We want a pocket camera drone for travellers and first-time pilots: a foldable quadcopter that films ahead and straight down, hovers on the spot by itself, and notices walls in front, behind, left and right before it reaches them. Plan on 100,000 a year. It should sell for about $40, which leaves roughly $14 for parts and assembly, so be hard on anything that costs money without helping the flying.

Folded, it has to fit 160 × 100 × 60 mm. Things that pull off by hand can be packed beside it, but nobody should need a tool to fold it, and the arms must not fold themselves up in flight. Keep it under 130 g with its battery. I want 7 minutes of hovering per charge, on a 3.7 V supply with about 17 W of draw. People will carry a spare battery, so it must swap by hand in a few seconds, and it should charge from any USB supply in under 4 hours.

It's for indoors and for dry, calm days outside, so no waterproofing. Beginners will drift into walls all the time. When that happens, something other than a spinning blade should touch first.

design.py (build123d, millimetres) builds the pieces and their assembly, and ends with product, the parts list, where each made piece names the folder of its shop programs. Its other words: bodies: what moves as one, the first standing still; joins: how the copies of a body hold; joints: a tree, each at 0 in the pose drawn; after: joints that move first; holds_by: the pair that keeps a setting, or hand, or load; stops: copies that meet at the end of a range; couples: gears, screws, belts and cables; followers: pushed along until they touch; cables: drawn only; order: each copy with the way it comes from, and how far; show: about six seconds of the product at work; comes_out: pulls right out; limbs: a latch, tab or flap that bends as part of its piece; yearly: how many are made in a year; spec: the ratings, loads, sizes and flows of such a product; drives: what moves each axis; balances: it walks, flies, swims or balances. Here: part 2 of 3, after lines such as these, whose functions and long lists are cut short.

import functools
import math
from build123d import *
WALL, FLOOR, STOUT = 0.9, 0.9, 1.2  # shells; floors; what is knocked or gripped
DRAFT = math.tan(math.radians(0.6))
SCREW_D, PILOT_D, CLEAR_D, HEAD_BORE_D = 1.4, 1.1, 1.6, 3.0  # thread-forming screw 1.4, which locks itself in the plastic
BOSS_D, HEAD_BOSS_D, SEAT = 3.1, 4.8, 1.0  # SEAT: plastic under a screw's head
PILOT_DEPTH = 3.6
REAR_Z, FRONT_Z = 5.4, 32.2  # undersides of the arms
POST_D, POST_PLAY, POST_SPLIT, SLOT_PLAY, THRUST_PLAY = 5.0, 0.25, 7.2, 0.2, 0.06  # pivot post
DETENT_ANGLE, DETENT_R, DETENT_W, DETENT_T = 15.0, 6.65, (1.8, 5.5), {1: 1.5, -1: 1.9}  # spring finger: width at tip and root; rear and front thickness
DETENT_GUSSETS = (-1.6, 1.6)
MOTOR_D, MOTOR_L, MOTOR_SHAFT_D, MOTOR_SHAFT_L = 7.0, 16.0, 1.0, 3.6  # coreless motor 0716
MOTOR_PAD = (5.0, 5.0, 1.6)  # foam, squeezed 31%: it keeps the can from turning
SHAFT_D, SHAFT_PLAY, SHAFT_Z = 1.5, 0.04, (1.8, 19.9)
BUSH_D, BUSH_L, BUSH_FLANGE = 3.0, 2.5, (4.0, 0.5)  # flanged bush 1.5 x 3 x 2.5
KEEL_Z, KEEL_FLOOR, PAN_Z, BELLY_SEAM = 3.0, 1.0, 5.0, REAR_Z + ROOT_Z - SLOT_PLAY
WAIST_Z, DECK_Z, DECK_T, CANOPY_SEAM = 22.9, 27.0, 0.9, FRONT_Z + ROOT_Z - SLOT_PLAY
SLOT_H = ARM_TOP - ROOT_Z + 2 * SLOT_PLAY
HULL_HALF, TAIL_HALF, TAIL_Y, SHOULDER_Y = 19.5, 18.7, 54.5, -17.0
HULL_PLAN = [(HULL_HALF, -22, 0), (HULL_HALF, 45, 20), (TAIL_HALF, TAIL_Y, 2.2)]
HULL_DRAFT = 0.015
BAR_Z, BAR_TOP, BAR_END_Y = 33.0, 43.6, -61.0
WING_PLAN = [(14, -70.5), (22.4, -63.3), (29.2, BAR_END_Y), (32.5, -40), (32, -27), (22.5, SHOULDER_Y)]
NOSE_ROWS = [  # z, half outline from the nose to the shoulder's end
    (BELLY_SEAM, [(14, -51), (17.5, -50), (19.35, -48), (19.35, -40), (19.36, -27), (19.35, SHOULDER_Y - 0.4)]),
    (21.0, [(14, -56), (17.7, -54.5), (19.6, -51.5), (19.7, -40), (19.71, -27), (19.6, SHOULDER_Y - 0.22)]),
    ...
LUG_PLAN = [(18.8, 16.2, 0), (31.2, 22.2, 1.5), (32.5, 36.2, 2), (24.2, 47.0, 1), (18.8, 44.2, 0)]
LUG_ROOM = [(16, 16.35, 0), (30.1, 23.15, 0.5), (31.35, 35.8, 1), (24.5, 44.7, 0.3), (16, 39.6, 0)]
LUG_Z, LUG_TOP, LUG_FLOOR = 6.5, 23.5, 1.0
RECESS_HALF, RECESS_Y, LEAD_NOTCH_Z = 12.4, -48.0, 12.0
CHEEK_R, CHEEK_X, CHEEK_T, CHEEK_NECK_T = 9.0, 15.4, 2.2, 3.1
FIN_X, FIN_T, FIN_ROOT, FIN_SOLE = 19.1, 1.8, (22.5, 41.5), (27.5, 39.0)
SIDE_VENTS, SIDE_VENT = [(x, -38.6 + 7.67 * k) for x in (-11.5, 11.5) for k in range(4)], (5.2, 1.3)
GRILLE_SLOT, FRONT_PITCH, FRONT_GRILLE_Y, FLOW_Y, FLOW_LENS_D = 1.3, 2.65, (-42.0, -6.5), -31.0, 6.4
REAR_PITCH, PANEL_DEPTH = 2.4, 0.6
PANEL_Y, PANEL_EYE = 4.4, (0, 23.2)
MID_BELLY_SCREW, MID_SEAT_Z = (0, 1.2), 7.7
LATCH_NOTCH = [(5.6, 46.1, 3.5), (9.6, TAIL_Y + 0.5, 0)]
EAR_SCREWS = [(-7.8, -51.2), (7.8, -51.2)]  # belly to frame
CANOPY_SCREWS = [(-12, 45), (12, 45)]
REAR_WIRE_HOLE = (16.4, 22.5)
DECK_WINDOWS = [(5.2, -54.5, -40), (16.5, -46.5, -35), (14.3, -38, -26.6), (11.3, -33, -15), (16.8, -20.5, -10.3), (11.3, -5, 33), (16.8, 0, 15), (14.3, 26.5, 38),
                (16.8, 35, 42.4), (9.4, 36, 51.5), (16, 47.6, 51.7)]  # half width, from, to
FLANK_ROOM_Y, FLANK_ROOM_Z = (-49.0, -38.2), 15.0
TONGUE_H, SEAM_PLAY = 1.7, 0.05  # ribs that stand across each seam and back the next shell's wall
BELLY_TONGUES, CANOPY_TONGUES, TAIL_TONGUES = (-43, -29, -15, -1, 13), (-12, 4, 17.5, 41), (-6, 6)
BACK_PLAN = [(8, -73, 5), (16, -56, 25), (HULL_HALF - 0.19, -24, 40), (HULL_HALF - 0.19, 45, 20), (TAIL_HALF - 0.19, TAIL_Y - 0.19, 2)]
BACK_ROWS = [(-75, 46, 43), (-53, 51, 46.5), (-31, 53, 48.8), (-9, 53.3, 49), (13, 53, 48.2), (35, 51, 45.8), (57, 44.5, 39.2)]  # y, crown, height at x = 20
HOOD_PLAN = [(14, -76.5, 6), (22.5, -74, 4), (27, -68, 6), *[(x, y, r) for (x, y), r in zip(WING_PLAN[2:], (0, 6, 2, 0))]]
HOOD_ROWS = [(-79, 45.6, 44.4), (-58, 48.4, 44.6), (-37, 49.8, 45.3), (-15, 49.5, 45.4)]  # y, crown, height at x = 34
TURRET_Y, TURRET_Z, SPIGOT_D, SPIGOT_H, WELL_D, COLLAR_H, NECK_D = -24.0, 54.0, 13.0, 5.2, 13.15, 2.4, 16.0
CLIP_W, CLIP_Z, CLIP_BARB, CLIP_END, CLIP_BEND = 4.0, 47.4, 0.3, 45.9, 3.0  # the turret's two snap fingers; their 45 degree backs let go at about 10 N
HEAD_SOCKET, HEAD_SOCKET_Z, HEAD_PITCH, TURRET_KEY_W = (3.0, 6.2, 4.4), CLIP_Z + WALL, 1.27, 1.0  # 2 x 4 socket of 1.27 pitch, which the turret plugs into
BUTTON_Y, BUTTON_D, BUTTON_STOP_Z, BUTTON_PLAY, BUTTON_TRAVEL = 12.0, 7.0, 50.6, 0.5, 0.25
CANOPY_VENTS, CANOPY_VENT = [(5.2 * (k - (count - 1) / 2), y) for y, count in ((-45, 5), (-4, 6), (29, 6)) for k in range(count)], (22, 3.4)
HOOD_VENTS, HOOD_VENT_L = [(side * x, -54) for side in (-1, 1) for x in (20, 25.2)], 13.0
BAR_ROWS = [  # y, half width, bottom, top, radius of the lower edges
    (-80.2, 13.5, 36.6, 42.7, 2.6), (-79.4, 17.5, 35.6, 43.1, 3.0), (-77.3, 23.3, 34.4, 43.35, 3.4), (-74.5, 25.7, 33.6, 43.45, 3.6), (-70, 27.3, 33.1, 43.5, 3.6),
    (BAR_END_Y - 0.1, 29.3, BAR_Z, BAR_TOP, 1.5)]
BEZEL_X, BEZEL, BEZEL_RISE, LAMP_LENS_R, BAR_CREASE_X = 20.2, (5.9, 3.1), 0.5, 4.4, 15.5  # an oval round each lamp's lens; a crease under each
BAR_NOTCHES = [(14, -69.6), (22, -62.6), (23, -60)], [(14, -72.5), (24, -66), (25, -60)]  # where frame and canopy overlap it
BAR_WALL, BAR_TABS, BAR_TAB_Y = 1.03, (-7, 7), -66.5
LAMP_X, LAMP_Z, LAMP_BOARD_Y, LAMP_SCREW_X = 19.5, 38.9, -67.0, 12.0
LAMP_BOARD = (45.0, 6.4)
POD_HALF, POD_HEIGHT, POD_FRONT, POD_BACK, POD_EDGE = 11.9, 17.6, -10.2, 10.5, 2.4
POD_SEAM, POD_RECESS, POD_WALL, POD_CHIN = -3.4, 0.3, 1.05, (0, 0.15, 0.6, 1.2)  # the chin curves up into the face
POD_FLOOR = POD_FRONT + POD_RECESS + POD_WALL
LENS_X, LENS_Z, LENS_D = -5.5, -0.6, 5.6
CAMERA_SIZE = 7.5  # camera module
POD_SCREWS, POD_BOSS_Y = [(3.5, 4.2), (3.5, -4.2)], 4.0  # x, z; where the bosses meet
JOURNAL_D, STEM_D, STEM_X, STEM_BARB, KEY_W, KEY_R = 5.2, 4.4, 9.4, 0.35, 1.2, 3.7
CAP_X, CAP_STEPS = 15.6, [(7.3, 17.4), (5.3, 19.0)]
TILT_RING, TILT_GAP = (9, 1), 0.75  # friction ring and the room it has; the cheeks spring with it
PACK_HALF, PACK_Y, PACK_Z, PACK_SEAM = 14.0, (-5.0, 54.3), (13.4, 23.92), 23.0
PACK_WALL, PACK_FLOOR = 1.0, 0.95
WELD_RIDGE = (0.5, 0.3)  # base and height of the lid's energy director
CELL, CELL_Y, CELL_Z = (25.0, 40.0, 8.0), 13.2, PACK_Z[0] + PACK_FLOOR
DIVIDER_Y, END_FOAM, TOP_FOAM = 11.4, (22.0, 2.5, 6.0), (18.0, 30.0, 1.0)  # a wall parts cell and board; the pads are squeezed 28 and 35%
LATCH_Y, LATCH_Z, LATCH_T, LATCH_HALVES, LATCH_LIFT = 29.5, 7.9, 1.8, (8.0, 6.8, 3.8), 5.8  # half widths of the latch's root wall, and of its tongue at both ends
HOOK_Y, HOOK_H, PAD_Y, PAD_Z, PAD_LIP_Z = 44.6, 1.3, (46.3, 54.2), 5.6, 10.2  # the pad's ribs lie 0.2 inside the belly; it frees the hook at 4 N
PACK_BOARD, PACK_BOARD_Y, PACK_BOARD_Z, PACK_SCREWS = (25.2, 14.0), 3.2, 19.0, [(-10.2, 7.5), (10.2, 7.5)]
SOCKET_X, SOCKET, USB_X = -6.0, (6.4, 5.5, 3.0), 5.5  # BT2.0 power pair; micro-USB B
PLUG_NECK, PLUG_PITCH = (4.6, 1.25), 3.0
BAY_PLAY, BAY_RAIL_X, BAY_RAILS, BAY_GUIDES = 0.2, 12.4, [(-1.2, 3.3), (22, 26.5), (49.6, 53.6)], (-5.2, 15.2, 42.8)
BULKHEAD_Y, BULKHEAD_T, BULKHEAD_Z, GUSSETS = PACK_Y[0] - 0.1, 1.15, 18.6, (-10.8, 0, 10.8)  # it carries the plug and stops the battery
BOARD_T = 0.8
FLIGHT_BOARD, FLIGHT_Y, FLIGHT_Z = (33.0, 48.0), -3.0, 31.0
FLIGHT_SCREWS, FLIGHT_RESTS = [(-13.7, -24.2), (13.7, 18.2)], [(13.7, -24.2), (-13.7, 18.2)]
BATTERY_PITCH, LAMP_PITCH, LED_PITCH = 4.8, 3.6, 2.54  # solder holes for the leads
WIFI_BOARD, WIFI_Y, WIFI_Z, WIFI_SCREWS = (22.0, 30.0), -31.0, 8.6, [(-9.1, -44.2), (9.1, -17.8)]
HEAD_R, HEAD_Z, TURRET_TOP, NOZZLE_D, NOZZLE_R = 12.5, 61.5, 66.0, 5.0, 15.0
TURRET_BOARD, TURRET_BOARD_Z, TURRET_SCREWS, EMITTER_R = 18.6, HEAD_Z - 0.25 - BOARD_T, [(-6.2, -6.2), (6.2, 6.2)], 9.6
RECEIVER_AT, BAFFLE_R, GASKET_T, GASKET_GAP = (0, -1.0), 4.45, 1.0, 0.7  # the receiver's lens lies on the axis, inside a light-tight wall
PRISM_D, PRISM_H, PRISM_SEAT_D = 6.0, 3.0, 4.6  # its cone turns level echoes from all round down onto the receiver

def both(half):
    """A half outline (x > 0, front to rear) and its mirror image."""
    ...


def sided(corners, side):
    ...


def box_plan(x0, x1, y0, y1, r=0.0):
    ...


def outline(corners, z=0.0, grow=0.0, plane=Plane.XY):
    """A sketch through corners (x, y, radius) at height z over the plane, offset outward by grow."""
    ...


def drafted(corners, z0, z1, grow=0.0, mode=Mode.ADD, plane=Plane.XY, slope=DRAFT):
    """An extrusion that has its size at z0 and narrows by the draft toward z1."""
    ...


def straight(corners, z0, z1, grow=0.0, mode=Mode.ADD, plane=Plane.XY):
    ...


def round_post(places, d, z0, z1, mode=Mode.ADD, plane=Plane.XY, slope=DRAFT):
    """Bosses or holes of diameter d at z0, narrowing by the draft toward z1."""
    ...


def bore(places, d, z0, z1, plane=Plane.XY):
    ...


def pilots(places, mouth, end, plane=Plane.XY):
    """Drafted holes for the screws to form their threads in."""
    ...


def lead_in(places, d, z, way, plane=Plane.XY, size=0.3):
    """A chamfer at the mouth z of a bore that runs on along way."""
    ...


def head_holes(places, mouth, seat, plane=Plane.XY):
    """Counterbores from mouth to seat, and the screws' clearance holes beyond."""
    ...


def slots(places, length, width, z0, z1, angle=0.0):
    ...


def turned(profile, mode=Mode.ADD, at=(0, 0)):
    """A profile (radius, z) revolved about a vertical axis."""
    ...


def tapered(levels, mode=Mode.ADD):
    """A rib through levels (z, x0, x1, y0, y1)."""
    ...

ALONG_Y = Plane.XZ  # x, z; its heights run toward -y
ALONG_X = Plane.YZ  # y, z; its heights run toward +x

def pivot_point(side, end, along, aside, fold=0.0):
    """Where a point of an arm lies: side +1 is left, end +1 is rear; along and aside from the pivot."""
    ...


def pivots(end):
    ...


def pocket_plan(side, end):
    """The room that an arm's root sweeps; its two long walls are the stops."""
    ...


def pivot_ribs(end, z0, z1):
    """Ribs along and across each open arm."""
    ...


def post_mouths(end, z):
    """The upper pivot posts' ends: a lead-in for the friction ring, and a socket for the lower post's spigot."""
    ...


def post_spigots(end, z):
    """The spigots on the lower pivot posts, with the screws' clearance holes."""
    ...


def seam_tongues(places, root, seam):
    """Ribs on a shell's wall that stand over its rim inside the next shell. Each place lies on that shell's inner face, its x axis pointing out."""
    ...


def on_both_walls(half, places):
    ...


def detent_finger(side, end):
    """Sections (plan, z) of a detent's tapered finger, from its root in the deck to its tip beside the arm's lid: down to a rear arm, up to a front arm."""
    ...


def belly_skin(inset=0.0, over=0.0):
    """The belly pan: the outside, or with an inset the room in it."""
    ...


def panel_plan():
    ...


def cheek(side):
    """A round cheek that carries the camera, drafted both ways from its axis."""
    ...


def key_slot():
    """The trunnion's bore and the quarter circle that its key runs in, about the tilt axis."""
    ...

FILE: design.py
def make_belly():
    post_top, wall_top = REAR_Z + POST_SPLIT, DECK_Z
    keel_floor, pan_floor = KEEL_Z + KEEL_FLOOR, PAN_Z + FLOOR
    with BuildPart() as belly:
        add(belly_skin())
        for side in (-1, 1):
            lug = sided([(17.5, LUG_PLAN[0][1] - 0.6, 0), *LUG_PLAN[1:-1], (17.5, LUG_PLAN[-1][1] - 0.75, 0)], side)
            loft([outline(lug, LUG_Z, -0.9), outline(lug, LUG_Z + 0.7, -0.25), outline(lug, BELLY_SEAM, -0.2)], ruled=True)
            loft([outline(box_plan(side * (FIN_X - t / 2), side * (FIN_X + t / 2 + blend), *span, 0.4 * t), z) for z, span, t, blend in (
                (LUG_Z + 0.4, FIN_ROOT, FIN_T + 0.2, 1.4), (LUG_Z - 0.6, (FIN_ROOT[0] + 0.2, FIN_ROOT[1] - 0.1), FIN_T + 0.1, 0.4),
                (PAN_Z - 1, (FIN_ROOT[0] + 0.8, FIN_ROOT[1] - 0.3), FIN_T, 0), (1.5, (FIN_SOLE[0] - 2.6, FIN_SOLE[1] + 1.3), FIN_T - 0.15, 0),
                (0.5, (FIN_SOLE[0] - 1.3, FIN_SOLE[1] + 0.7), FIN_T - 0.3, 0), (0, FIN_SOLE, FIN_T - 0.7, 0))], ruled=True)
        add(belly_skin(FLOOR, 0.01), mode=Mode.SUBTRACT)
        for side in (-1, 1):
            straight(sided(LUG_ROOM, side), LUG_Z + LUG_FLOOR, BELLY_SEAM + 1, -0.1, Mode.SUBTRACT)
        # camera recess with its tall rear wall, whose ears are screwed to the frame
        drafted(box_plan(CHEEK_T - CHEEK_X - 0.15, CHEEK_X - CHEEK_T + 0.15, -60, RECESS_Y), KEEL_Z - 0.1, BELLY_SEAM + 0.1, mode=Mode.SUBTRACT)
        lean = DRAFT * (wall_top - KEEL_Z)
        loft([outline(box_plan(-RECESS_HALF - 1.4, RECESS_HALF + 1.4, RECESS_Y - 0.01, RECESS_Y + 1.1), KEEL_Z + 0.01),
              outline(box_plan(-RECESS_HALF - 1.3, RECESS_HALF + 1.3, RECESS_Y - 0.07, RECESS_Y + 1.03), BELLY_SEAM - 0.01)], ruled=True)
        loft([outline(box_plan(-RECESS_HALF + 0.2, RECESS_HALF - 0.2, RECESS_Y - 0.07, RECESS_Y + 1.03), BELLY_SEAM - 0.01),
              outline(box_plan(-RECESS_HALF + 0.4, RECESS_HALF - 0.4, RECESS_Y - lean, RECESS_Y + 1.05 - lean), wall_top)], ruled=True)
        for x, y in EAR_SCREWS:
            straight([(x - 3, RECESS_Y, 0), (x - 3, y - 2.4, 2), (x + 3, y - 2.4, 2), (x + 3, RECESS_Y, 0)], wall_top - SEAT, wall_top)
        bore(EAR_SCREWS, CLEAR_D, wall_top - 2, wall_top + 1)
        drafted(box_plan(-4.6, 4.6, RECESS_Y - 2, RECESS_Y + 2), wall_top + 1, LEAD_NOTCH_Z, mode=Mode.SUBTRACT)  # way for the camera's lead
        add([cheek(-1), cheek(1)])
        extrude(key_slot(), 20, both=True, mode=Mode.SUBTRACT)
        # tail wall under the battery, and the notch for its latch
        drafted(box_plan(-PACK_HALF, PACK_HALF, TAIL_Y - 1.3, TAIL_Y - 0.3), BELLY_SEAM, PACK_Z[0] - BAY_PLAY)
        drafted(both(LATCH_NOTCH), PACK_Z[0], PAN_Z - 0.1, 0.1, Mode.SUBTRACT)
        # rear grille in its sunk panel
        straight(panel_plan(), PAN_Z + 0.1, pan_floor + PANEL_DEPTH, WALL)
        straight(panel_plan(), PAN_Z - 1, PAN_Z + PANEL_DEPTH, mode=Mode.SUBTRACT)
        for columns, end in (((0.5, 1.5), PANEL_EYE[1] - 2.6), ((2.5, 3.5, 4.5), 34.2)):
            start = PANEL_Y + 0.7
            slots([(s * k * REAR_PITCH, (start + end) / 2) for k in columns for s in (-1, 1)], end - start, GRILLE_SLOT - 0.1, PAN_Z - 1, BELLY_SEAM, 90)
        slots([(s * k * REAR_PITCH, 37.1) for k in (2.5, 3.5) for s in (-1, 1)], 3.8, GRILLE_SLOT - 0.1, PAN_Z - 1, BELLY_SEAM, 90)
        slots([(s * 1.4 * REAR_PITCH, PANEL_EYE[1] + 0.3) for s in (-1, 1)], 3.6, GRILLE_SLOT - 0.1, PAN_Z - 1, BELLY_SEAM, 90)
        round_post([PANEL_EYE], 3.8, PAN_Z + PANEL_DEPTH + 0.1, PAN_Z + 0.1, slope=0.3)
        bore([PANEL_EYE], 1.6, PAN_Z - 1, BELLY_SEAM)
        # front grille round the downward lens, and the side vents
        for y0, y1 in ((FRONT_GRILLE_Y[0], FLOW_Y - 5.4), (FLOW_Y + 5.4, FRONT_GRILLE_Y[1])):
            slots([(k * FRONT_PITCH, (y0 + y1) / 2) for k in (-1.5, -0.5, 0.5, 1.5)], y1 - y0, GRILLE_SLOT, KEEL_Z - 1, BELLY_SEAM, 90)
        dash = (FRONT_GRILLE_Y[1] - FRONT_GRILLE_Y[0] + 1) / 4
        slots([(s * 2.55 * FRONT_PITCH, FRONT_GRILLE_Y[0] - 0.5 + (k + 0.5) * dash) for k in range(4) for s in (-1, 1)], dash - 1, GRILLE_SLOT + 0.2, KEEL_Z - 1, BELLY_SEAM, 90)
        slots(SIDE_VENTS, *SIDE_VENT, KEEL_Z - 1, BELLY_SEAM, 90)
        round_post([(0, FLOW_Y)], FLOW_LENS_D + 3, KEEL_Z + 0.1, KEEL_Z - 0.4, slope=0.6)
        straight(box_plan(-5, 5, FLOW_Y - 5, FLOW_Y + 5), keel_floor - 0.1, keel_floor + 1.6)
        straight(box_plan(-4.1, 4.1, FLOW_Y - 4.1, FLOW_Y + 4.1), keel_floor, keel_floor + 2, mode=Mode.SUBTRACT)
        bore([(0, FLOW_Y)], FLOW_LENS_D, KEEL_Z - 1, keel_floor + 1)
        # pivot posts and the middle screw
        pivot_ribs(1, LUG_Z + 0.5, BELLY_SEAM)
        round_post(pivots(1), POST_D + 0.1, LUG_Z + 0.5, post_top)
        head_holes(pivots(1), LUG_Z - 0.1, post_top - SEAT)
        post_spigots(1, post_top)
        round_post([MID_BELLY_SCREW], HEAD_BOSS_D + 0.4, PAN_Z + 0.1, PAN_Z - 0.4, slope=0.3)
        round_post([MID_BELLY_SCREW], HEAD_BOSS_D, PAN_Z + 0.1, MID_SEAT_Z + SEAT)
        head_holes([MID_BELLY_SCREW], PAN_Z - 0.5, MID_SEAT_Z)
        # bosses for the video board, and the tongues
        round_post(WIFI_SCREWS + sided(WIFI_SCREWS, -1), BOSS_D, keel_floor - 0.1, WIFI_Z)
        pilots(WIFI_SCREWS + sided(WIFI_SCREWS, -1), WIFI_Z + 0.1, keel_floor + 0.2)
        with BuildPart():
            seam_tongues(on_both_walls(HULL_HALF - WALL - 0.22, BELLY_TONGUES), PAN_Z, BELLY_SEAM)
            add(belly_skin(WALL / 2, 2 * TONGUE_H), mode=Mode.INTERSECT)
        # the battery's rails, the catch for its latch and the keeper under the plug
        top = PACK_Z[0] - BAY_PLAY
        add([tapered([(z, side * BAY_RAIL_X - half, side * BAY_RAIL_X + half, y0 - half + WALL / 2, y1 - ramp) for z, half, ramp in (
            (pan_floor - 0.1, 0.6, 0), (top - 1.5, 0.54, 0.1), (top, 0.52, 0.15 if y1 > PAD_Y[0] else 3))], Mode.PRIVATE) for side in (-1, 1) for y0, y1 in BAY_RAILS])
        rear = LATCH_NOTCH[0][1] - 0.15
        straight([(HOOK_Y + 0.1, pan_floor - 0.1), (HOOK_Y + 0.1, LATCH_Z - 0.15), (rear - 0.4, LATCH_Z - 0.15), (rear, LATCH_Z - 0.6), (rear, pan_floor - 0.1)], -5, 5, plane=ALONG_X)
        drafted(box_plan(SOCKET_X - 1.5, SOCKET_X + 1.5, BULKHEAD_Y - BULKHEAD_T, BULKHEAD_Y - 0.1), SOCKET_Z - 0.05, keel_floor - 0.2, slope=-DRAFT)
    return belly.part


def hull_prism(z0, z1, inset=0.0, slope=HULL_DRAFT):
    return drafted(both(HULL_PLAN), z0, z1, -inset, slope=slope)


def room_plan(front):
    """The hull's plan for its rooms; they leave the tail wall a little thicker."""
    return both([(HULL_HALF, front, 0), HULL_PLAN[1], (TAIL_HALF, TAIL_Y - 0.15, 2.2)])


def nose_skin(inset=0.0):
    """Chin and shoulders: the outside, or with an inset the room in them."""
    lifts = (3 * inset, 0, 0.35 * inset, 0.65 * inset, 0.6 * inset, 0.1 * inset)
    walls = (1, 1, 1, 1, 1.12, 1.1)  # the rim is thicker
    return loft([outline(both(half), z + lift, -inset * wall) for (z, half), lift, wall in zip(NOSE_ROWS, lifts, walls)], ruled=True, mode=Mode.PRIVATE)


def frame_rooms(inset=WALL):
    """What the mould's upper core hollows out of the frame: the room over the deck, and the chin's two pockets."""
    floor = DECK_Z + inset * DECK_T / WALL
    with BuildPart() as room:
        add(nose_skin(inset))
        with BuildPart(mode=Mode.SUBTRACT):
            drafted(box_plan(-40, 40, RECESS_Y + 0.9 - inset, 0), 0, floor)
            drafted(box_plan(-RECESS_HALF - inset - 0.2, RECESS_HALF + inset + 0.2, -80, 0), 0, floor, 0.34)
            for side in (-1, 1):  # the wall that the light bar ends on
                drafted(box_plan(side * 23, side * 40, -80, BAR_END_Y + 1.3 * inset), DECK_Z, CANOPY_SEAM + 1)
        drafted(room_plan(-24), CANOPY_SEAM + 0.1 * inset, floor, -inset - 0.22)
    return room.part


def flank_rooms():
    """The upper core reaches on down inside each flank, behind the chin."""
    with BuildPart(mode=Mode.PRIVATE) as rooms:
        for side in (-1, 1):
            drafted(box_plan(side * (RECESS_HALF + WALL + 0.5), side * 30, *FLANK_ROOM_Y), DECK_Z + 2, FLANK_ROOM_Z, slope=DRAFT)
        add(nose_skin(WALL + 0.05), mode=Mode.INTERSECT)
    return rooms.part


def bracket_room():
    """What the upper core takes out over the bracket that runs under the battery's nose."""
    return drafted(box_plan(-2.4, 2.4, BULKHEAD_Y + 0.05, 6), PACK_Z[0] - 2 * BAY_PLAY, DECK_Z + 2, mode=Mode.PRIVATE, slope=-DRAFT)


def battery_bay():
    """The bulkhead that ties the frame's walls, carries the plug and takes the belly's middle screw."""
    root, front, shelf, guide, over = DECK_Z + 0.1, BULKHEAD_Y - BULKHEAD_T, PACK_Z[0] - 2 * BAY_PLAY, PACK_HALF + BAY_PLAY, PACK_Z[1] + BAY_PLAY
    with BuildPart() as bay:
        drafted(box_plan(0.8 - HULL_HALF, HULL_HALF - 0.8, front, BULKHEAD_Y), BULKHEAD_Z, root, -0.03, slope=-DRAFT)
        for x in GUSSETS:
            foot = BULKHEAD_Z if x else shelf - WALL
            tapered([(z, x - half, x + half, front - deep, front + 0.3) for z, half, deep in ((root, 0.62, 4), (SOCKET_Z, 0.53, 2.6 - 1.8 * bool(x)), (foot, 0.45, 0.3))])
        tapered([(root, -2.15, 2.15, front - 0.2, BULKHEAD_Y + 0.1), (shelf - WALL, -2, 2, front, BULKHEAD_Y + 0.1)])
        straight(both([(2, front, 0), (2, MID_BELLY_SCREW[1] + 2, 1.8)]), shelf - WALL, shelf)
        round_post([MID_BELLY_SCREW], BOSS_D + 0.1, shelf - 0.1, MID_SEAT_Z + SEAT)
        straight([(front, shelf - 0.1), (front, shelf - WALL), (MID_BELLY_SCREW[1], shelf - 3), (MID_BELLY_SCREW[1], shelf - 0.1)], -0.5, 0.5, plane=ALONG_X)
        bore([MID_BELLY_SCREW], PILOT_D, MID_SEAT_Z, shelf + 1)
        slot = both([(PLUG_NECK[0] / 2 + 0.7, BULKHEAD_Z - 0.1), (PLUG_NECK[0] / 2 + 0.05, SOCKET_Z - 0.2), (PLUG_NECK[0] / 2 + 0.02, SOCKET_Z + SOCKET[2] + 0.05)])
        straight([(SOCKET_X + x, z) for x, z in slot], -BULKHEAD_Y - 1, -front + 1, mode=Mode.SUBTRACT, plane=ALONG_Y)
        for side in (-1, 1):
            for y in BAY_GUIDES:  # each has a ramp toward the mouth
                drafted(sided([(guide, y), (guide, y + 1.2), (guide + 1.4, y + 3.6), (guide + 1.9, y + 3.6), (guide + 1.9, y + 2.4), (guide + 1, y)], side), PACK_SEAM - 1.2, root, -0.02, slope=-DRAFT)
                straight([(y, root), (y, over), (y + 2, over), (y + 4.5, over + 1.3), (y + 4.5, root)], side * 12 - 0.5, side * 12 + 0.5, plane=ALONG_X)
    return bay.part


def make_frame():
    slot_top, post_end, deck_top = BELLY_SEAM + SLOT_H, REAR_Z + POST_SPLIT, DECK_Z + DECK_T
    with BuildPart() as frame:
        hull_prism(WAIST_Z, BELLY_SEAM)
        hull_prism(WAIST_Z, CANOPY_SEAM)
        add(nose_skin())
        for side in (-1, 1):
            loft([outline(sided(LUG_PLAN, side), z, grow) for z, grow in ((BELLY_SEAM, -0.2), (WAIST_Z, 0), (LUG_TOP, -0.5))], ruled=True)
        add(frame_rooms(), mode=Mode.SUBTRACT)
        # room under the deck, camera recess and the battery's mouth
        drafted(room_plan(RECESS_Y + 0.1), BELLY_SEAM - 0.1, DECK_Z, -WALL - 0.22, Mode.SUBTRACT)
        drafted(box_plan(-RECESS_HALF - 0.2, RECESS_HALF + 0.2, -80, -44), BELLY_SEAM - 0.1, DECK_Z, mode=Mode.SUBTRACT)
        drafted(box_plan(-PACK_HALF - BAY_PLAY - 0.2, PACK_HALF + BAY_PLAY + 0.2, 50, 60), BELLY_SEAM - 0.1, PACK_Z[1] + BAY_PLAY, mode=Mode.SUBTRACT)
        straight(box_plan(-40, 40, -80, BAR_END_Y), BAR_Z, CANOPY_SEAM + 1, mode=Mode.SUBTRACT)
        # rear lugs: hollow, with the arms' pockets
        for side in (-1, 1):
            drafted(sided(LUG_ROOM, side), BELLY_SEAM - 0.1, LUG_TOP - LUG_FLOOR, mode=Mode.SUBTRACT)
            drafted(pocket_plan(side, 1), BELLY_SEAM - 0.1, slot_top, DRAFT * SLOT_H, Mode.SUBTRACT)
        pivot_ribs(1, LUG_TOP - 0.5, slot_top)
        round_post(pivots(1), POST_D + 0.2, LUG_TOP - 0.5, post_end)
        post_mouths(1, post_end)
        pilots(pivots(1), post_end - 0.1, post_end + 4.7)
        round_post(pivots(1), HEAD_BORE_D, LUG_TOP + 0.1, post_end + 5.7, Mode.SUBTRACT)  # the posts are cored from above
        # front pivot posts
        with BuildPart():
            pivot_ribs(-1, DECK_Z, CANOPY_SEAM)
            for x, y in pivots(-1):  # a rib ties each post to the shoulder's edge
                drafted(box_plan(x, x + math.copysign(10, x), y - 0.6, y + 0.6), DECK_Z, CANOPY_SEAM)
            round_post(pivots(-1), POST_D + 0.4, DECK_Z - 1, CANOPY_SEAM)
            add(nose_skin(WALL / 2), mode=Mode.INTERSECT)
        pivot_ribs(-1, CANOPY_SEAM - 0.3, CANOPY_SEAM)
        round_post(pivots(-1), POST_D + 0.04, CANOPY_SEAM - 0.1, FRONT_Z + POST_SPLIT)
        head_holes(pivots(-1), 27, FRONT_Z + POST_SPLIT - SEAT)
        post_spigots(-1, FRONT_Z + POST_SPLIT)
        # bosses, the light bar's catch and the ways for leads
        round_post(EAR_SCREWS, BOSS_D, deck_top - 0.1, DECK_Z + PILOT_DEPTH + 0.4)
        bore(EAR_SCREWS, PILOT_D, DECK_Z - 1, DECK_Z + 5)
        round_post(FLIGHT_SCREWS + FLIGHT_RESTS, BOSS_D, deck_top - 0.1, FLIGHT_Z)
        bore(FLIGHT_SCREWS + FLIGHT_RESTS, PILOT_D, DECK_Z - 1, FLIGHT_Z + 1)
        round_post(CANOPY_SCREWS, BOSS_D + 0.2, deck_top - 0.1, CANOPY_SEAM)
        pilots(CANOPY_SCREWS, CANOPY_SEAM + 0.1, DECK_Z - 0.1)
        straight(box_plan(-11, 11, BAR_TAB_Y - 1.0, BAR_TAB_Y - 0.1), 31.2, BAR_Z)
        for side in (-1, 1):
            straight([(BAR_TAB_Y - 0.5, 31.2), (BAR_TAB_Y + 1.4, 30.2), (BAR_TAB_Y + 1.4, BAR_Z), (BAR_TAB_Y - 0.5, BAR_Z)], side * (BAR_TABS[1] + 3.1) - 0.5, side * (BAR_TABS[1] + 3.1) + 0.5, plane=ALONG_X)
        with BuildPart(mode=Mode.SUBTRACT):
            for half, y0, y1 in DECK_WINDOWS:
                straight(box_plan(-half, half, y0, y1, 2), DECK_Z - 1, deck_top + 1)
        slots([REAR_WIRE_HOLE, (-REAR_WIRE_HOLE[0], REAR_WIRE_HOLE[1] + 1)], 5, 3, DECK_Z - 1, deck_top + 1, 90)
        for side in (-1, 1):
            for end in (-1, 1):
                loft([outline(*section) for section in detent_finger(side, end)], ruled=True)
                (_, y), deck = pivot_point(side, end, -DETENT_R - DETENT_T[end] / 2, 0, DETENT_ANGLE), DECK_Z + DECK_T / 2
                for dy in DETENT_GUSSETS:  # on the deck's other face they tie the finger's root to the wall
                    tapered([(deck + end * rise, side * x, side * (HULL_HALF - 0.6), y + dy - half, y + dy + half) for rise, x, half in ((0, 14.4, 0.6), (0.9, 14.5, 0.59), (4, 18, 0.55))])
        tail = [Location((x, BACK_PLAN[-1][1] - WALL, 0), (0, 0, 90)) for x in TAIL_TONGUES]
        seam_tongues(on_both_walls(BACK_PLAN[2][0] - WALL, CANOPY_TONGUES) + tail, deck_top - 0.1, CANOPY_SEAM)
        add(battery_bay())
        add([bracket_room(), flank_rooms()], mode=Mode.SUBTRACT)
    return frame.part


def crown(rows, half, drop):
    """A smooth roof through rows (y, crown, height at the side)."""
    def arch(y, top, edge):
        ends = [Vector(x, y, edge - 1.1 * drop) for x in (-half, half)]
        feet = [Vector(p.X, y, 30) for p in ends]
        return Face(Wire([Edge.make_three_point_arc(ends[0], (0, y, top - drop), ends[1]), Edge.make_line(ends[1], feet[1]), Edge.make_line(feet[1], feet[0]), Edge.make_line(feet[0], ends[0])]))
    return loft([arch(*row) for row in rows], mode=Mode.PRIVATE)


def canopy_skin(inset=0.0):
    """Back and hood: the outside, or with an inset the room under them."""
    with BuildPart() as skin:
        for plan, rows, half, side_wall in ((BACK_PLAN, BACK_ROWS, 20, inset), (HOOD_PLAN, HOOD_ROWS, 34, 1.15 * inset)):
            with BuildPart():
                drafted(both(plan), CANOPY_SEAM - inset, 56, -side_wall, slope=HULL_DRAFT)
                add(crown(rows, half, 1.02 * inset), mode=Mode.INTERSECT)
    return skin.part


def turret_well():
    """The bore that the turret's spigot enters."""
    with BuildPart() as well:
        round_post([(0, TURRET_Y)], WELL_D, CLIP_Z, TURRET_Z + 1, slope=-DRAFT)
    return well.part


def make_canopy():
    slot_top, post_end = CANOPY_SEAM + SLOT_H, FRONT_Z + POST_SPLIT
    turret, button = [(0, TURRET_Y)], [(0, BUTTON_Y)]
    with BuildPart() as canopy:
        add(canopy_skin())
        for side in (-1, 1):  # a small fin on each edge of the back
            loft([outline(box_plan(side * 17.6 - 0.6, side * 17.6 + 0.6, *span, 0.4), z, grow) for z, span, grow in ((45, (23, 37.5), 0.1), (49.4, (33, 36), 0))], ruled=True)
        add(canopy_skin(WALL), mode=Mode.SUBTRACT)
        drafted(box_plan(-40, 40, -85, BAR_END_Y + 0.1), CANOPY_SEAM - 0.1, BAR_TOP, mode=Mode.SUBTRACT)
        for side in (-1, 1):
            drafted(pocket_plan(side, -1), CANOPY_SEAM - 0.1, slot_top, DRAFT * SLOT_H, Mode.SUBTRACT)
        with BuildPart():  # posts, ribs and bosses
            pivot_ribs(-1, 50, slot_top)
            round_post(pivots(-1), POST_D + 0.21, 50, post_end)
            round_post(CANOPY_SCREWS, HEAD_BOSS_D + 0.3, 50, CANOPY_SEAM)
            add(canopy_skin(WALL / 2), mode=Mode.INTERSECT)
        pilots(pivots(-1), post_end - 0.1, post_end + 6)
        post_mouths(-1, post_end)
        head_holes(CANOPY_SCREWS, 50, CANOPY_SEAM + SEAT)
        # well for the turret, guide for the button and vents
        round_post(turret, NECK_D, 52, TURRET_Z)
        with BuildPart():  # its collar runs on down to the barbs and to the bridge
            round_post(turret, WELL_D + 2.1, 52.5, CLIP_Z)
            for side, way in ((-1, -1), (-1, 1), (1, -1), (1, 1)):
                drafted(box_plan(side * 2.4, side * 10, TURRET_Y + way * 2.4, TURRET_Y + way * 10), CLIP_Z - 1, TURRET_Z - COLLAR_H, mode=Mode.SUBTRACT)
        add(turret_well(), mode=Mode.SUBTRACT)
        lead_in(turret, SPIGOT_D + 0.2, TURRET_Z, -1)
        with BuildPart():  # the bridge, with the key and the socket's pocket; its open side admits the lead
            (half, long), reach = [size / 2 + 0.05 for size in HEAD_SOCKET[:2]], WELL_D / 2 + 0.4
            straight(box_plan(-half - WALL, half + WALL, TURRET_Y - reach, TURRET_Y + reach), CLIP_Z, HEAD_SOCKET_Z)
            straight(box_plan(-half, half, TURRET_Y - long, TURRET_Y + long), CLIP_Z, HEAD_SOCKET_Z + 2, WALL)
            drafted(box_plan(-TURRET_KEY_W / 2, TURRET_KEY_W / 2, TURRET_Y + long + 0.8, TURRET_Y + reach), TURRET_Z - 0.2, CLIP_Z + 0.1, slope=-DRAFT)
            straight(box_plan(-half, half, TURRET_Y - long, TURRET_Y + long), HEAD_SOCKET_Z, TURRET_Z, mode=Mode.SUBTRACT)
            straight(box_plan(-half, half + 2, TURRET_Y - long + 0.8, TURRET_Y + long - 0.8), CLIP_Z - 1, TURRET_Z, mode=Mode.SUBTRACT)
        round_post(button, BUTTON_D + 2.3, 52.4, BUTTON_STOP_Z)
        bore(button, BUTTON_D + 0.4, 45, 60)
        slots(CANOPY_VENTS, *CANOPY_VENT, 46, 60, 90)
        slots(HOOD_VENTS, HOOD_VENT_L, CANOPY_VENT[1], BAR_TOP, 60, 90)
    return canopy.part


def bar_skin(inset=0.0):
    def section(k, y, half, low, high, r):
        y += inset * (1, 0.9, 0.7, 0.3, 0, 0.5)[k]
        return outline(both([(half, low, r), (half, high, 2.2)]), -y, -inset * (0.4, 0.8, 1, 1, 1, 1)[k], ALONG_Y)
    return loft([section(k, *row) for k, row in enumerate(BAR_ROWS)], ruled=True, mode=Mode.PRIVATE)


def make_light_bar():
    screws, lamps = ([(s * x, LAMP_Z) for s in (-1, 1)] for x in (LAMP_SCREW_X, LAMP_X))
    with BuildPart() as bar:
        add(bar_skin())
        with BuildPart():  # the bezels follow the corners
            with BuildSketch(ALONG_Y.offset(72)):
                with Locations(*[(side * BEZEL_X, LAMP_Z + 0.2) for side in (-1, 1)]):
                    Ellipse(*BEZEL)
            extrude(amount=10)
            add(Pos(0, -BEZEL_RISE, 0) * bar_skin(), mode=Mode.INTERSECT)
        with Locations(*[(side * (LAMP_X + 0.8), -75.3, LAMP_Z + 0.2) for side in (-1, 1)]):
            Sphere(LAMP_LENS_R)
        for side in (-1, 1):
            loft([outline(box_plan(side * BAR_CREASE_X - half, side * BAR_CREASE_X + half, low - 0.3, low + 0.5), -y, plane=ALONG_Y)
                  for (y, _, low, *_), half in zip(BAR_ROWS[2:4] + [(WING_PLAN[0][1] - 0.2, 0, BAR_Z + 0.18)], (0.45, 0.5, 0.55))], ruled=True)
        add(bar_skin(BAR_WALL), mode=Mode.SUBTRACT)
        straight(both(BAR_NOTCHES[0]), BAR_Z - 1, BAR_Z + 2, mode=Mode.SUBTRACT)
        straight(both(BAR_NOTCHES[1]), BAR_TOP - 2, BAR_TOP + 1, mode=Mode.SUBTRACT)
        for x in BAR_TABS:  # hooks behind the frame's catch
            straight([(-70.2, BAR_Z + 0.1), (BAR_TAB_Y, BAR_Z + 0.05), (BAR_TAB_Y, BAR_Z - 1.1), (BAR_TAB_Y + 1, BAR_Z - 1.1), (BAR_TAB_Y + 1, BAR_Z + 1.05), (-70.2, BAR_Z + 1.1)], x - 2.5, x + 2.5, plane=ALONG_X)
        round_post(screws, BOSS_D + 0.25, 79.6, -LAMP_BOARD_Y, plane=ALONG_Y)
        bore(screws, PILOT_D + 0.1, -LAMP_BOARD_Y - 1, -LAMP_BOARD_Y + 6, ALONG_Y)
    return bar.part


def make_button():
    stem_end = FLIGHT_Z + BOARD_T + 5
    with BuildPart() as button:
        r, flange = BUTTON_D / 2, BUTTON_STOP_Z - BUTTON_PLAY  # the play keeps the canopy from holding the switch down
        turned([(0, stem_end), (1.05, stem_end), (1.25, 52.5), (r - WALL - 0.05, 52.5), (r - WALL, flange - WALL), (r + 1.1, flange - WALL), (r + 1.1, flange),
                (r, flange), (r - 0.05, 53.5, 0.5), (0, 53.5)])
    return button.part

# ================================================================ camera pod
def pod_skin(end, inset=0.0):
    """Half of the pod, from its seam to its end along y: the outside, or with an inset the room in it."""
    way = math.copysign(1, end)
    levels = ((POD_SEAM - way * inset, 0), (end - way * (3 + 0.2 * inset), -0.13), (end - way * (1 + 0.8 * inset), -0.4), (end - way * inset * (1 + (way < 0) * POD_RECESS / POD_WALL), -1.0))
    return loft([outline(box_plan(-POD_HALF, POD_HALF, chin * (way < 0) - POD_HEIGHT / 2, POD_HEIGHT / 2, POD_EDGE), -y, grow - inset, ALONG_Y)
                 for (y, grow), chin in zip(levels, POD_CHIN)], ruled=True, mode=Mode.PRIVATE)


def stem_seat():
    """The trunnion's stem and key, about the tilt axis."""
    with BuildSketch(ALONG_X) as seat:
        Circle(STEM_D / 2 + 0.02)
        Rectangle(KEY_R + 0.1, KEY_W - 0.04, align=(Align.MIN, Align.CENTER))
    return seat.sketch


def make_camera_front():
    floor, half = -POD_FLOOR, CAMERA_SIZE / 2 + 0.1
    with BuildPart() as front:
        add(pod_skin(POD_FRONT))
        add(pod_skin(POD_FRONT, POD_WALL), mode=Mode.SUBTRACT)
        straight(box_plan(-POD_HALF, POD_HALF, -POD_HEIGHT / 2, POD_HEIGHT / 2, POD_EDGE + 0.6), -POD_FRONT - POD_RECESS, -POD_FRONT + 1, -1.7, Mode.SUBTRACT, ALONG_Y)
        bore([(LENS_X, LENS_Z)], LENS_D, floor - 1, -POD_FRONT + 1, ALONG_Y)
        # ribs round the camera module and the screws' bosses
        for plan in (box_plan(LENS_X + half, LENS_X + half + STOUT, LENS_Z - 2.5, LENS_Z + 2.5),
                     *[box_plan(LENS_X - 2, LENS_X + 2, LENS_Z + s * half, LENS_Z + s * (half + STOUT)) for s in (-1, 1)]):
            straight(plan, floor - 2.5, floor + 0.1, plane=ALONG_Y)
        round_post(POD_SCREWS, BOSS_D + 0.15, floor + 0.1, -POD_BOSS_Y, plane=ALONG_Y)
        pilots(POD_SCREWS, -POD_BOSS_Y - 0.1, -POD_BOSS_Y + PILOT_DEPTH + 1, ALONG_Y)
    return front.part


def make_camera_back():
    floor = -POD_BACK + POD_WALL
    with BuildPart() as back:
        add(pod_skin(POD_BACK))
        with BuildPart(mode=Mode.SUBTRACT):
            add(pod_skin(POD_BACK, POD_WALL))
            for side in (-1, 1):  # pads that seat the trunnions and locate the front
                drafted(box_plan(side * STEM_X, side * (POD_HALF + 1), -3.4, 3.4), -POD_BACK, -POD_SEAM, 0.1, Mode.SUBTRACT, ALONG_Y)
        for side in (-1, 1):
            straight(box_plan(side * (STEM_X + 0.15), side * (POD_HALF - POD_WALL - 0.1), -3, 3), -POD_SEAM - 0.1, -POD_SEAM + 0.9, plane=ALONG_Y)
        extrude(stem_seat(), 20, both=True, mode=Mode.SUBTRACT)
        with BuildPart(mode=Mode.SUBTRACT):  # a nick in each lower edge, under the tilt axis
            for side in (-1, 1):
                straight(box_plan(side * (POD_HALF - POD_EDGE), side * (POD_HALF + 1), -0.3, 0.3), -POD_HEIGHT, POD_EDGE - POD_HEIGHT / 2)
            add(pod_skin(POD_BACK, 0.15), mode=Mode.SUBTRACT)
        round_post(POD_SCREWS, HEAD_BOSS_D + 0.25, floor - 0.1, -POD_BOSS_Y, plane=ALONG_Y)
        head_holes(POD_SCREWS, -POD_BACK - 0.1, -POD_BOSS_Y - SEAT, ALONG_Y)
        straight(box_plan(-7.5, -0.5, 2.5, 4.5, 0.6), -POD_BACK - 1, floor + 1, mode=Mode.SUBTRACT, plane=ALONG_Y)  # way for the lead
    return back.part


def make_trunnion_cap():
    """Its axis is z, from the craft's middle outward. Its key points along +x; a barbed prong opposite snaps into the pod."""
    (r1, x1), (r2, x2) = CAP_STEPS
    ring_face, journal, stem, tip, shoulder = CHEEK_X + TILT_GAP, JOURNAL_D / 2, STEM_D / 2, STEM_X - 1.2, POD_HALF + 0.2
    with BuildPart() as cap:
        turned([(0, tip), (stem - 0.3, tip), (stem, tip + 0.5), (stem, shoulder), (journal, shoulder), (journal + 0.06, x2 - STOUT), (4.1, x2 - STOUT), (4.2, ring_face), (r1 - 1.1, ring_face),
                (r1 - 1.1, CAP_X), (r1, CAP_X), (r1 - 0.05, x1, 0.5), (r2, x1), (r2 - 0.05, x2, 0.6), (0, x2)])
        drafted(box_plan(stem - 0.3, KEY_R, -KEY_W / 2, KEY_W / 2), x2 - 0.5, STEM_X + 0.3, 0.03)
        with BuildPart():
            turned([(0, tip), (stem - 0.25, tip), (stem + STEM_BARB, STEM_X - 0.25), (stem + STEM_BARB, STEM_X), (0, STEM_X)])
            straight(box_plan(-5, 0, -1, 1), tip, STEM_X, mode=Mode.INTERSECT)
        drafted(box_plan(-1.05, 0.15, -3, 3), tip - 0.1, x1, mode=Mode.SUBTRACT)
    return cap.part


PACK_PLAN = box_plan(-PACK_HALF, PACK_HALF, *PACK_Y, 1.5)
PAD_PLAN = both([(5.45, PAD_Y[0], 3.3), (9.0, PAD_Y[1], 0.5)])
PACK_MOUTHS = [(SOCKET_X, SOCKET[0] / 2 + 0.25), (USB_X, 4.2)]
SOCKET_Z = PACK_BOARD_Z + BOARD_T


def latch_room():
    """The gap between the pack's floor and its latch, which a slide forms toward +x."""
    top, step, lip, sole = LATCH_Z + LATCH_T, PAD_Y[0] + 2, PAD_Y[1] - STOUT, PAD_Z + STOUT
    profile = [(LATCH_Y, PACK_SEAM, 0), (LATCH_Y, top, 0.8), (step, top, 0), (step, sole, 0), (lip, sole, 0), (lip, PAD_LIP_Z, 0), (60, PAD_LIP_Z, 0), (60, PACK_SEAM, 0)]
    with BuildPart() as room:
        drafted(profile, -9.5, 30, -9.5 * DRAFT, plane=ALONG_X, slope=-DRAFT)
        straight(box_plan(-20, 40, 0, 70), PACK_Z[0], 40, mode=Mode.SUBTRACT)
    return room.part


def make_battery_tray():
    """A closed box: its only openings are filled by the two sockets."""
    floor, (wall, wide, narrow) = CELL_Z, LATCH_HALVES
    with BuildPart() as tray:
        drafted(PACK_PLAN, PACK_SEAM, PACK_Z[0])
        drafted(PACK_PLAN, PACK_SEAM + 0.1, floor, -PACK_WALL, Mode.SUBTRACT)
        with BuildPart():  # latch: a tongue on a gusseted wall under the floor, with its hook and its ribbed thumb pad
            drafted(box_plan(-wall, wall, LATCH_Y - 1.4, LATCH_Y + 0.3), PACK_Z[0] + 0.1, LATCH_Z)
            for x in (0.6 - wall, 0, wall - 0.6):
                tapered([(PACK_Z[0] + 0.1, x - 0.52, x + 0.52, LATCH_Y - 7, LATCH_Y - 1), (LATCH_Z, x - 0.45, x + 0.45, LATCH_Y - 1.6, LATCH_Y - 1)])
            drafted(both([(wide, LATCH_Y), (narrow, PAD_Y[0] + 1)]), PAD_LIP_Z + 0.2, LATCH_Z)
            straight([(HOOK_Y - 2.8, LATCH_Z + 0.1), (HOOK_Y - 0.5, LATCH_Z - HOOK_H), (HOOK_Y, LATCH_Z - HOOK_H), (HOOK_Y, LATCH_Z + 0.1)], -3.5, 3.5, plane=ALONG_X)
            drafted(PAD_PLAN, PAD_LIP_Z + 0.2, PAD_Z)
            for k in range(4):
                y, half = PAD_Y[0] + 1.7 + 1.5 * k, 3.2 + 0.5 * k
                straight([(y - 0.45, PAD_Z + 0.1), (y - 0.2, PAD_Z - 0.4), (y + 0.2, PAD_Z - 0.4), (y + 0.45, PAD_Z + 0.1)], -half, half, plane=ALONG_X)
            add(latch_room(), mode=Mode.SUBTRACT)
        # the wall between cell and board, which the leads pass over; the board's bosses and rests
        drafted(box_plan(0.6 - PACK_HALF, PACK_HALF - 0.6, DIVIDER_Y - 1.1, DIVIDER_Y), floor - 0.1, SOCKET_Z + 0.7)
        round_post(PACK_SCREWS, BOSS_D, floor - 0.1, PACK_BOARD_Z)
        pilots(PACK_SCREWS, PACK_BOARD_Z + 0.1, floor + 0.2)
        for x, _ in PACK_SCREWS:
            drafted(box_plan(x - 0.52, x + 0.52, PACK_Y[0] + 0.6, PACK_Y[0] + 2.6), floor - 0.1, PACK_BOARD_Z)
        for x, half in PACK_MOUTHS:
            drafted(box_plan(x - half, x + half, PACK_Y[0] - 1, PACK_Y[0] + 1.2), PACK_SEAM + 0.1, SOCKET_Z - 0.3, mode=Mode.SUBTRACT)
    return tray.part


def make_battery_lid():
    inside = PACK_HALF - PACK_WALL - 0.05
    with BuildPart() as lid:
        straight(PACK_PLAN, PACK_SEAM, PACK_Z[1])
        chamfer(lid.edges().group_by(Axis.Z)[-1], 0.25)
        for side in (-1, 1):  # tongues that locate it in the tray
            for y0, y1 in ((PACK_Y[0] + 1.5, PACK_Y[0] + 5), (DIVIDER_Y - 4.5, DIVIDER_Y - 1.1), (PACK_Y[1] - 6, PACK_Y[1] - 1.5)):
                tapered([(z, side * (inside - WALL - 0.05), side * (inside - ease), y0, y1) for z, ease in ((PACK_SEAM + 0.1, 0), (PACK_SEAM - 0.6, 0), (PACK_SEAM - 0.9, 0.25))])
        with BuildPart():  # the ridge that the weld melts into the tray's rim
            base, height = WELD_RIDGE
            for grow, mode in ((1, Mode.ADD), (-1, Mode.SUBTRACT)):
                loft([outline(PACK_PLAN, PACK_SEAM, grow * base / 2 - WALL / 2), outline(PACK_PLAN, PACK_SEAM - height, grow * 0.02 - WALL / 2)], ruled=True, mode=mode)
            for x, half in PACK_MOUTHS:
                straight(box_plan(x - half, x + half, PACK_Y[0] - 1, PACK_Y[0] + 2), PACK_SEAM - 1, PACK_SEAM + 1, mode=Mode.SUBTRACT)
    return lid.part


# ================================================================ obstacle turret: origin on its axis
def turret_half(profile, way):
    """A turned shell with half of each emitter's nozzle; way is -1 below their axes and 1 above."""
    turned(profile)
    for plane in (ALONG_X, ALONG_Y):
        with BuildSketch(plane) as nozzle:
            with Locations((0, HEAD_Z)):
                Circle(NOZZLE_D / 2)
                Rectangle(NOZZLE_D + 1, NOZZLE_D, align=(Align.CENTER, Align.MIN if way > 0 else Align.MAX), mode=Mode.INTERSECT)
        extrude(nozzle.sketch, NOZZLE_R, both=True)


def emitter_bores():
    for plane in (ALONG_X, ALONG_Y):
        bore([(0, HEAD_Z)], 3.2, -20, 20, plane)


def make_turret_base():
    foot, spigot, neck, cup = CLIP_END, SPIGOT_D / 2, NECK_D / 2, TURRET_Z + 2.2
    barb, stem, end = WELL_D / 2 + CLIP_BARB, spigot - DRAFT * (TURRET_Z - CLIP_Z), TURRET_Z - SPIGOT_H
    crest = CLIP_Z - CLIP_BARB - 0.03
    with BuildPart() as base:
        turret_half([(0, foot), (stem - 0.1, foot), (barb, crest - 0.2), (barb, crest), (stem, crest + barb - stem), (spigot, TURRET_Z),
                     (neck, TURRET_Z), (neck + 0.1, cup - 0.6), (HEAD_R - 0.1, cup + 0.8), (HEAD_R, HEAD_Z), (0, HEAD_Z)], -1)
        turned([(0, foot - 1), (spigot - 1.12, foot - 1), (spigot - 1, TURRET_Z + WALL), (neck - WALL, TURRET_Z + WALL), (neck - 0.85, cup + 0.3), (HEAD_R - 1, cup + 1.5), (HEAD_R - WALL, HEAD_Z + 1),
                (0, HEAD_Z + 1)], Mode.SUBTRACT)
        for way in (-1, 1):  # slits part two snap fingers from the spigot
            straight([(way * y, z) for y, z in ((CLIP_W / 2, foot - 1), (CLIP_W / 2 + 0.1, TURRET_Z), (CLIP_W / 2 + 1.2, TURRET_Z), (CLIP_W / 2 + 1.27, end),
                                               (10, end), (10, foot - 1))], -10, 10, mode=Mode.SUBTRACT, plane=ALONG_X)
        half = TURRET_KEY_W / 2 + 0.1  # the keyway finds the key before the pins meet their socket
        straight(both([(half + 0.6, end - 0.1), (half + 0.08, end + 0.6), (half, TURRET_Z)]), -neck, -spigot / 2, mode=Mode.SUBTRACT, plane=ALONG_Y)
        emitter_bores()
        round_post(TURRET_SCREWS, BOSS_D, cup + 0.25, TURRET_BOARD_Z)
        pilots(TURRET_SCREWS, TURRET_BOARD_Z + 0.1, cup + 0.5)
    return base.part


def make_turret_cap():
    roof, board = TURRET_TOP - 1.0, TURRET_BOARD_Z + BOARD_T
    with BuildPart() as cap:
        turret_half([(0, HEAD_Z), (HEAD_R, HEAD_Z), (HEAD_R - 0.1, TURRET_TOP - 1.2, 1.5), (6, TURRET_TOP), (0, TURRET_TOP)], 1)
        turned([(0, HEAD_Z - 1), (HEAD_R - WALL, HEAD_Z - 1), (HEAD_R - 1, roof - 1.05, 0.6), (6, roof), (0, roof)], Mode.SUBTRACT)
        emitter_bores()
        turned([(BAFFLE_R, board + GASKET_GAP), (BAFFLE_R + WALL, board + GASKET_GAP), (BAFFLE_R + WALL + 0.04, roof + 0.1), (BAFFLE_R - 0.04, roof + 0.1)])
        round_post(TURRET_SCREWS, HEAD_BOSS_D, roof - 0.1, board)
        head_holes(TURRET_SCREWS, TURRET_TOP + 0.1, board + SEAT)
        bore([(0, 0)], PRISM_SEAT_D, roof - 1, TURRET_TOP + 1)
    return cap.part


def make_prism():
    """Clear; the wall of its 90 degree hollow reflects totally."""
    r, top, spigot = PRISM_D / 2, TURRET_TOP + PRISM_H, PRISM_SEAT_D / 2 - 0.03
    with BuildPart() as prism:
        turned([(0, TURRET_TOP - 0.6), (spigot - 0.2, TURRET_TOP - 0.6), (spigot, TURRET_TOP - 0.4), (spigot, TURRET_TOP), (r, TURRET_TOP), (r - DRAFT * PRISM_H, top), (r - 0.8, top), (0, top - r + 0.8)])
    return prism.part


# ================================================================ bare boards
def bare_board(corners, holes):
    with BuildPart() as board:
        straight(corners, 0, BOARD_T)
        for places, d in holes:
            bore(places, d, -1, 2)
    return board.part


def centred(size, r):
    return box_plan(-size[0] / 2, size[0] / 2, -size[1] / 2, size[1] / 2, r)


LAMP_PLAN, PACK_BOARD_PLAN = centred(LAMP_BOARD, 1), centred(PACK_BOARD, 1)
FLIGHT_PLAN = centred(FLIGHT_BOARD, 2)
FLIGHT_PLAN[3:3] = both([(10.6, 19.4, 1), (10.6, FLIGHT_BOARD[1] / 2, 1)][::-1])  # a bay between the rear supports
TURRET_PLAN = both([(6.4, -TURRET_BOARD / 2), (TURRET_BOARD / 2, -6.4), (TURRET_BOARD / 2, 6.4), (6.4, TURRET_BOARD / 2)])
FLIGHT_HOLES, PACK_HOLES = [(x, y - FLIGHT_Y) for x, y in FLIGHT_SCREWS], [(x, y - PACK_BOARD_Y) for x, y in PACK_SCREWS]
LAMP_HOLES, BOARD_HOLE_D = [(-LAMP_SCREW_X, 0), (LAMP_SCREW_X, 0)], 1.7


def make_flight_board():
    return bare_board(FLIGHT_PLAN, [(FLIGHT_HOLES, BOARD_HOLE_D)])


def make_lamp_board():
    return bare_board(LAMP_PLAN, [(LAMP_HOLES, BOARD_HOLE_D), ([(s * LAMP_X + x, 0) for s in (-1, 1) for x in (-LED_PITCH / 2, LED_PITCH / 2)], 0.9)])


def make_turret_board():
    return bare_board(TURRET_PLAN, [(TURRET_SCREWS, BOARD_HOLE_D)])


def make_battery_board():
    return bare_board(PACK_BOARD_PLAN, [(PACK_HOLES, BOARD_HOLE_D)])


# ================================================================ bought parts
def make_screw(length):
    """Pan-head thread-forming screw with a cross recess."""
    r = SCREW_D / 2
    with BuildPart() as screw:
        turned([(0, -length), (0.15, -length), (r, -length + 1.12), (r, 0), (1.35, 0), (1.35, 0.67), (0.95, 1.16), (0, 1.16)])
        with Locations((0, 0, 1.16)):
            Box(1.6, 0.4, 1.6, mode=Mode.SUBTRACT)
            Box(0.4, 1.6, 1.6, mode=Mode.SUBTRACT)
    return screw.part


def make_ring(size):
    with BuildPart() as ring:
        Torus((size[0] + size[1]) / 2, size[1] / 2)
    return ring.part


def make_bush():
    """Its thrust face is at z = 0, its body above."""
    with BuildPart() as bush:
        turned([(SHAFT_D / 2, 0), (BUSH_FLANGE[0] / 2, 0), (BUSH_FLANGE[0] / 2, BUSH_FLANGE[1]), (BUSH_D / 2, BUSH_FLANGE[1]), (BUSH_D / 2, BUSH_L), (SHAFT_D / 2, BUSH_L)])
    return bush.part


def make_motor_can():
    """Front face at z = 0."""
    r, hole = MOTOR_D / 2, MOTOR_SHAFT_D / 2 + 0.02
    with BuildPart() as can:
        turned([(hole, 0.3), (1.1, 0.3), (1.1, 0), (r, 0, 0.4), (r, -MOTOR_L + 1), (r - 0.15, -MOTOR_L + 1), (r - 0.15, -MOTOR_L), (0, -MOTOR_L), (0, -MOTOR_L + 1.9), (hole, -MOTOR_L + 1.9)])
    return can.part


def make_motor_rotor():
    with BuildPart() as rotor:
        round_post([(0, 0)], MOTOR_SHAFT_D, -MOTOR_L + 2, MOTOR_SHAFT_L, slope=0)
    return rotor.part


def make_lamp(d, length, leads):
    """Leaded LED, its flange on z = 0 and its leads cropped."""
    r = d / 2
    with BuildPart() as lamp:
        turned([(0, 0), (r + 0.4, 0), (r + 0.4, 1), (r, 1), (r, length, r - 0.1), (0, length)])
        with Locations((-LED_PITCH / 2, 0, 0), (LED_PITCH / 2, 0, 0)):
            Box(0.5, 0.5, leads, align=(Align.CENTER, Align.CENTER, Align.MAX))
    return lamp.part


def make_camera_module(lens_d, lens_h, body_h):
    """Sensor and lens holder; the lens points to +z from the holder's face at z = 0."""
    with BuildPart() as module:
        straight(centred((CAMERA_SIZE, CAMERA_SIZE), 0.4), -body_h, 0)
        turned([(0, -0.1), (lens_d / 2, -0.1), (lens_d / 2, lens_h), (lens_d / 2 - 0.8, lens_h), (1, lens_h - 0.5), (0, lens_h - 0.3)])
    return module.part


def make_video_board():
    with BuildPart() as board:
        straight(centred(WIFI_BOARD, 1.5), 0, BOARD_T)
        bore([(x, y - WIFI_Y) for x, y in WIFI_SCREWS], BOARD_HOLE_D, -1, 2)
        straight(box_plan(-7, 6, 0.5, 10), BOARD_T, BOARD_T + 1.8)  # radio's shield
        straight(box_plan(-4, 4, -9, -1), BOARD_T, BOARD_T + 1)  # encoder
        straight(box_plan(-5.5, 5.5, -14, -10.5), BOARD_T, BOARD_T + 1.2)  # camera's socket
        straight(box_plan(-3, 3, 11, 14), BOARD_T, BOARD_T + 3)  # downward camera's socket
        straight(box_plan(6, 10.5, -6, 0), BOARD_T, BOARD_T + 3)  # supply and serial socket
    return board.part


def make_cell():
    with BuildPart() as cell:
        Box(*CELL, align=(Align.CENTER, Align.MIN, Align.MIN))
        fillet(cell.edges().filter_by(Axis.Y), 1.5)
    return cell.part


PLUG_PINS = [(x, SOCKET[2] / 2) for x in (-PLUG_PITCH / 2, PLUG_PITCH / 2)]


def make_power_socket():
    """Its mouth is at y = 0 and opens toward -y; its funnels catch pins that are 0.9 off."""
    with BuildPart() as socket:
        Box(*SOCKET, align=(Align.CENTER, Align.MIN, Align.MIN))
        bore(PLUG_PINS, 1.04, -SOCKET[1] + 1, 1, ALONG_Y)
        lead_in(PLUG_PINS, 1.04, 0, -1, ALONG_Y, 0.6)
    return socket.part


def make_power_plug():
    """Its face is at y = 0; the notches in its sides hold it in a wall, and its pins are pointed."""
    half, neck, flange = SOCKET[0] / 2, PLUG_NECK[0] / 2, -0.75
    with BuildPart() as plug:
        straight(both([(half, -5), (half, flange - PLUG_NECK[1]), (neck, flange - PLUG_NECK[1]), (neck, flange), (half, flange), (half, 0)]), 0, SOCKET[2])
        round_post(PLUG_PINS, 1.0, 0.1, -3.6, plane=ALONG_Y, slope=0)
        round_post(PLUG_PINS, 1.0, -3.6, -4.2, plane=ALONG_Y, slope=0.6)
    return plug.part


HEAD_GRID = [(x * HEAD_PITCH, y * HEAD_PITCH) for x in (-0.5, 0.5) for y in (-1.5, -0.5, 0.5, 1.5)]
HEAD_PIN_D = 0.4


def make_head_socket():
    """Its sprung contacts lie against the header's pins."""
    with BuildPart() as socket:
        Box(*HEAD_SOCKET, align=(Align.CENTER, Align.CENTER, Align.MIN))
        bore(HEAD_GRID, HEAD_PIN_D, 1, HEAD_SOCKET[2] + 1)
        lead_in(HEAD_GRID, HEAD_PIN_D, HEAD_SOCKET[2], -1, size=0.25)
    return socket.part


def make_head_pins():
    """A stacking header; it hangs from z = 0."""
    reach = TURRET_BOARD_Z - HEAD_SOCKET_Z - HEAD_SOCKET[2] - 0.1
    with BuildPart() as header:
        for z0, z1 in ((-2.5, 0), (-reach, 1.5 - reach)):
            straight(centred((3.4, 4 * HEAD_PITCH), 0), z0, z1)
        round_post(HEAD_GRID, HEAD_PIN_D, -1, -reach - 3, slope=0)
    return header.part


def make_switch_body():
    with BuildPart() as body:
        Box(6, 6, 3.5, align=(Align.CENTER, Align.CENTER, Align.MIN))
        bore([(0, 0)], 3.6, 2 - BUTTON_TRAVEL, 4)
    return body.part


def make_switch_plunger():
    with BuildPart() as plunger:
        round_post([(0, 0)], 3.5, 2, 5, slope=0)
    return plunger.part


def make_receiver():
    with BuildPart() as receiver:
        with Locations(RECEIVER_AT):
            Box(4, 5, 2.3, align=(Align.CENTER, Align.CENTER, Align.MIN))
        turned([(0, 2.2), (1.45, 2.2), (1.45, 4, 1.4), (0, 4)])
    return receiver.part


def make_gasket():
    with BuildPart() as gasket:
        turned(box_plan(BAFFLE_R - 0.2, BAFFLE_R + WALL + 0.4, 0, GASKET_T))
    return gasket.part


def make_cell_foam(size):
    with BuildPart() as pad:
        Box(*size, align=(Align.CENTER, Align.MIN, Align.MIN))
    return pad.part


def make_motor_pad():
    with BuildPart() as pad:
        Box(*MOTOR_PAD, align=(Align.CENTER, Align.CENTER, Align.MAX))
    return pad.part


def make_foam():
    with BuildPart() as foam:
        Box(6, 6, 4, align=(Align.CENTER, Align.CENTER, Align.MIN))
        Box(3.4, 3.4, 1.9, align=(Align.CENTER, Align.CENTER, Align.MIN), mode=Mode.SUBTRACT)
    return foam.part
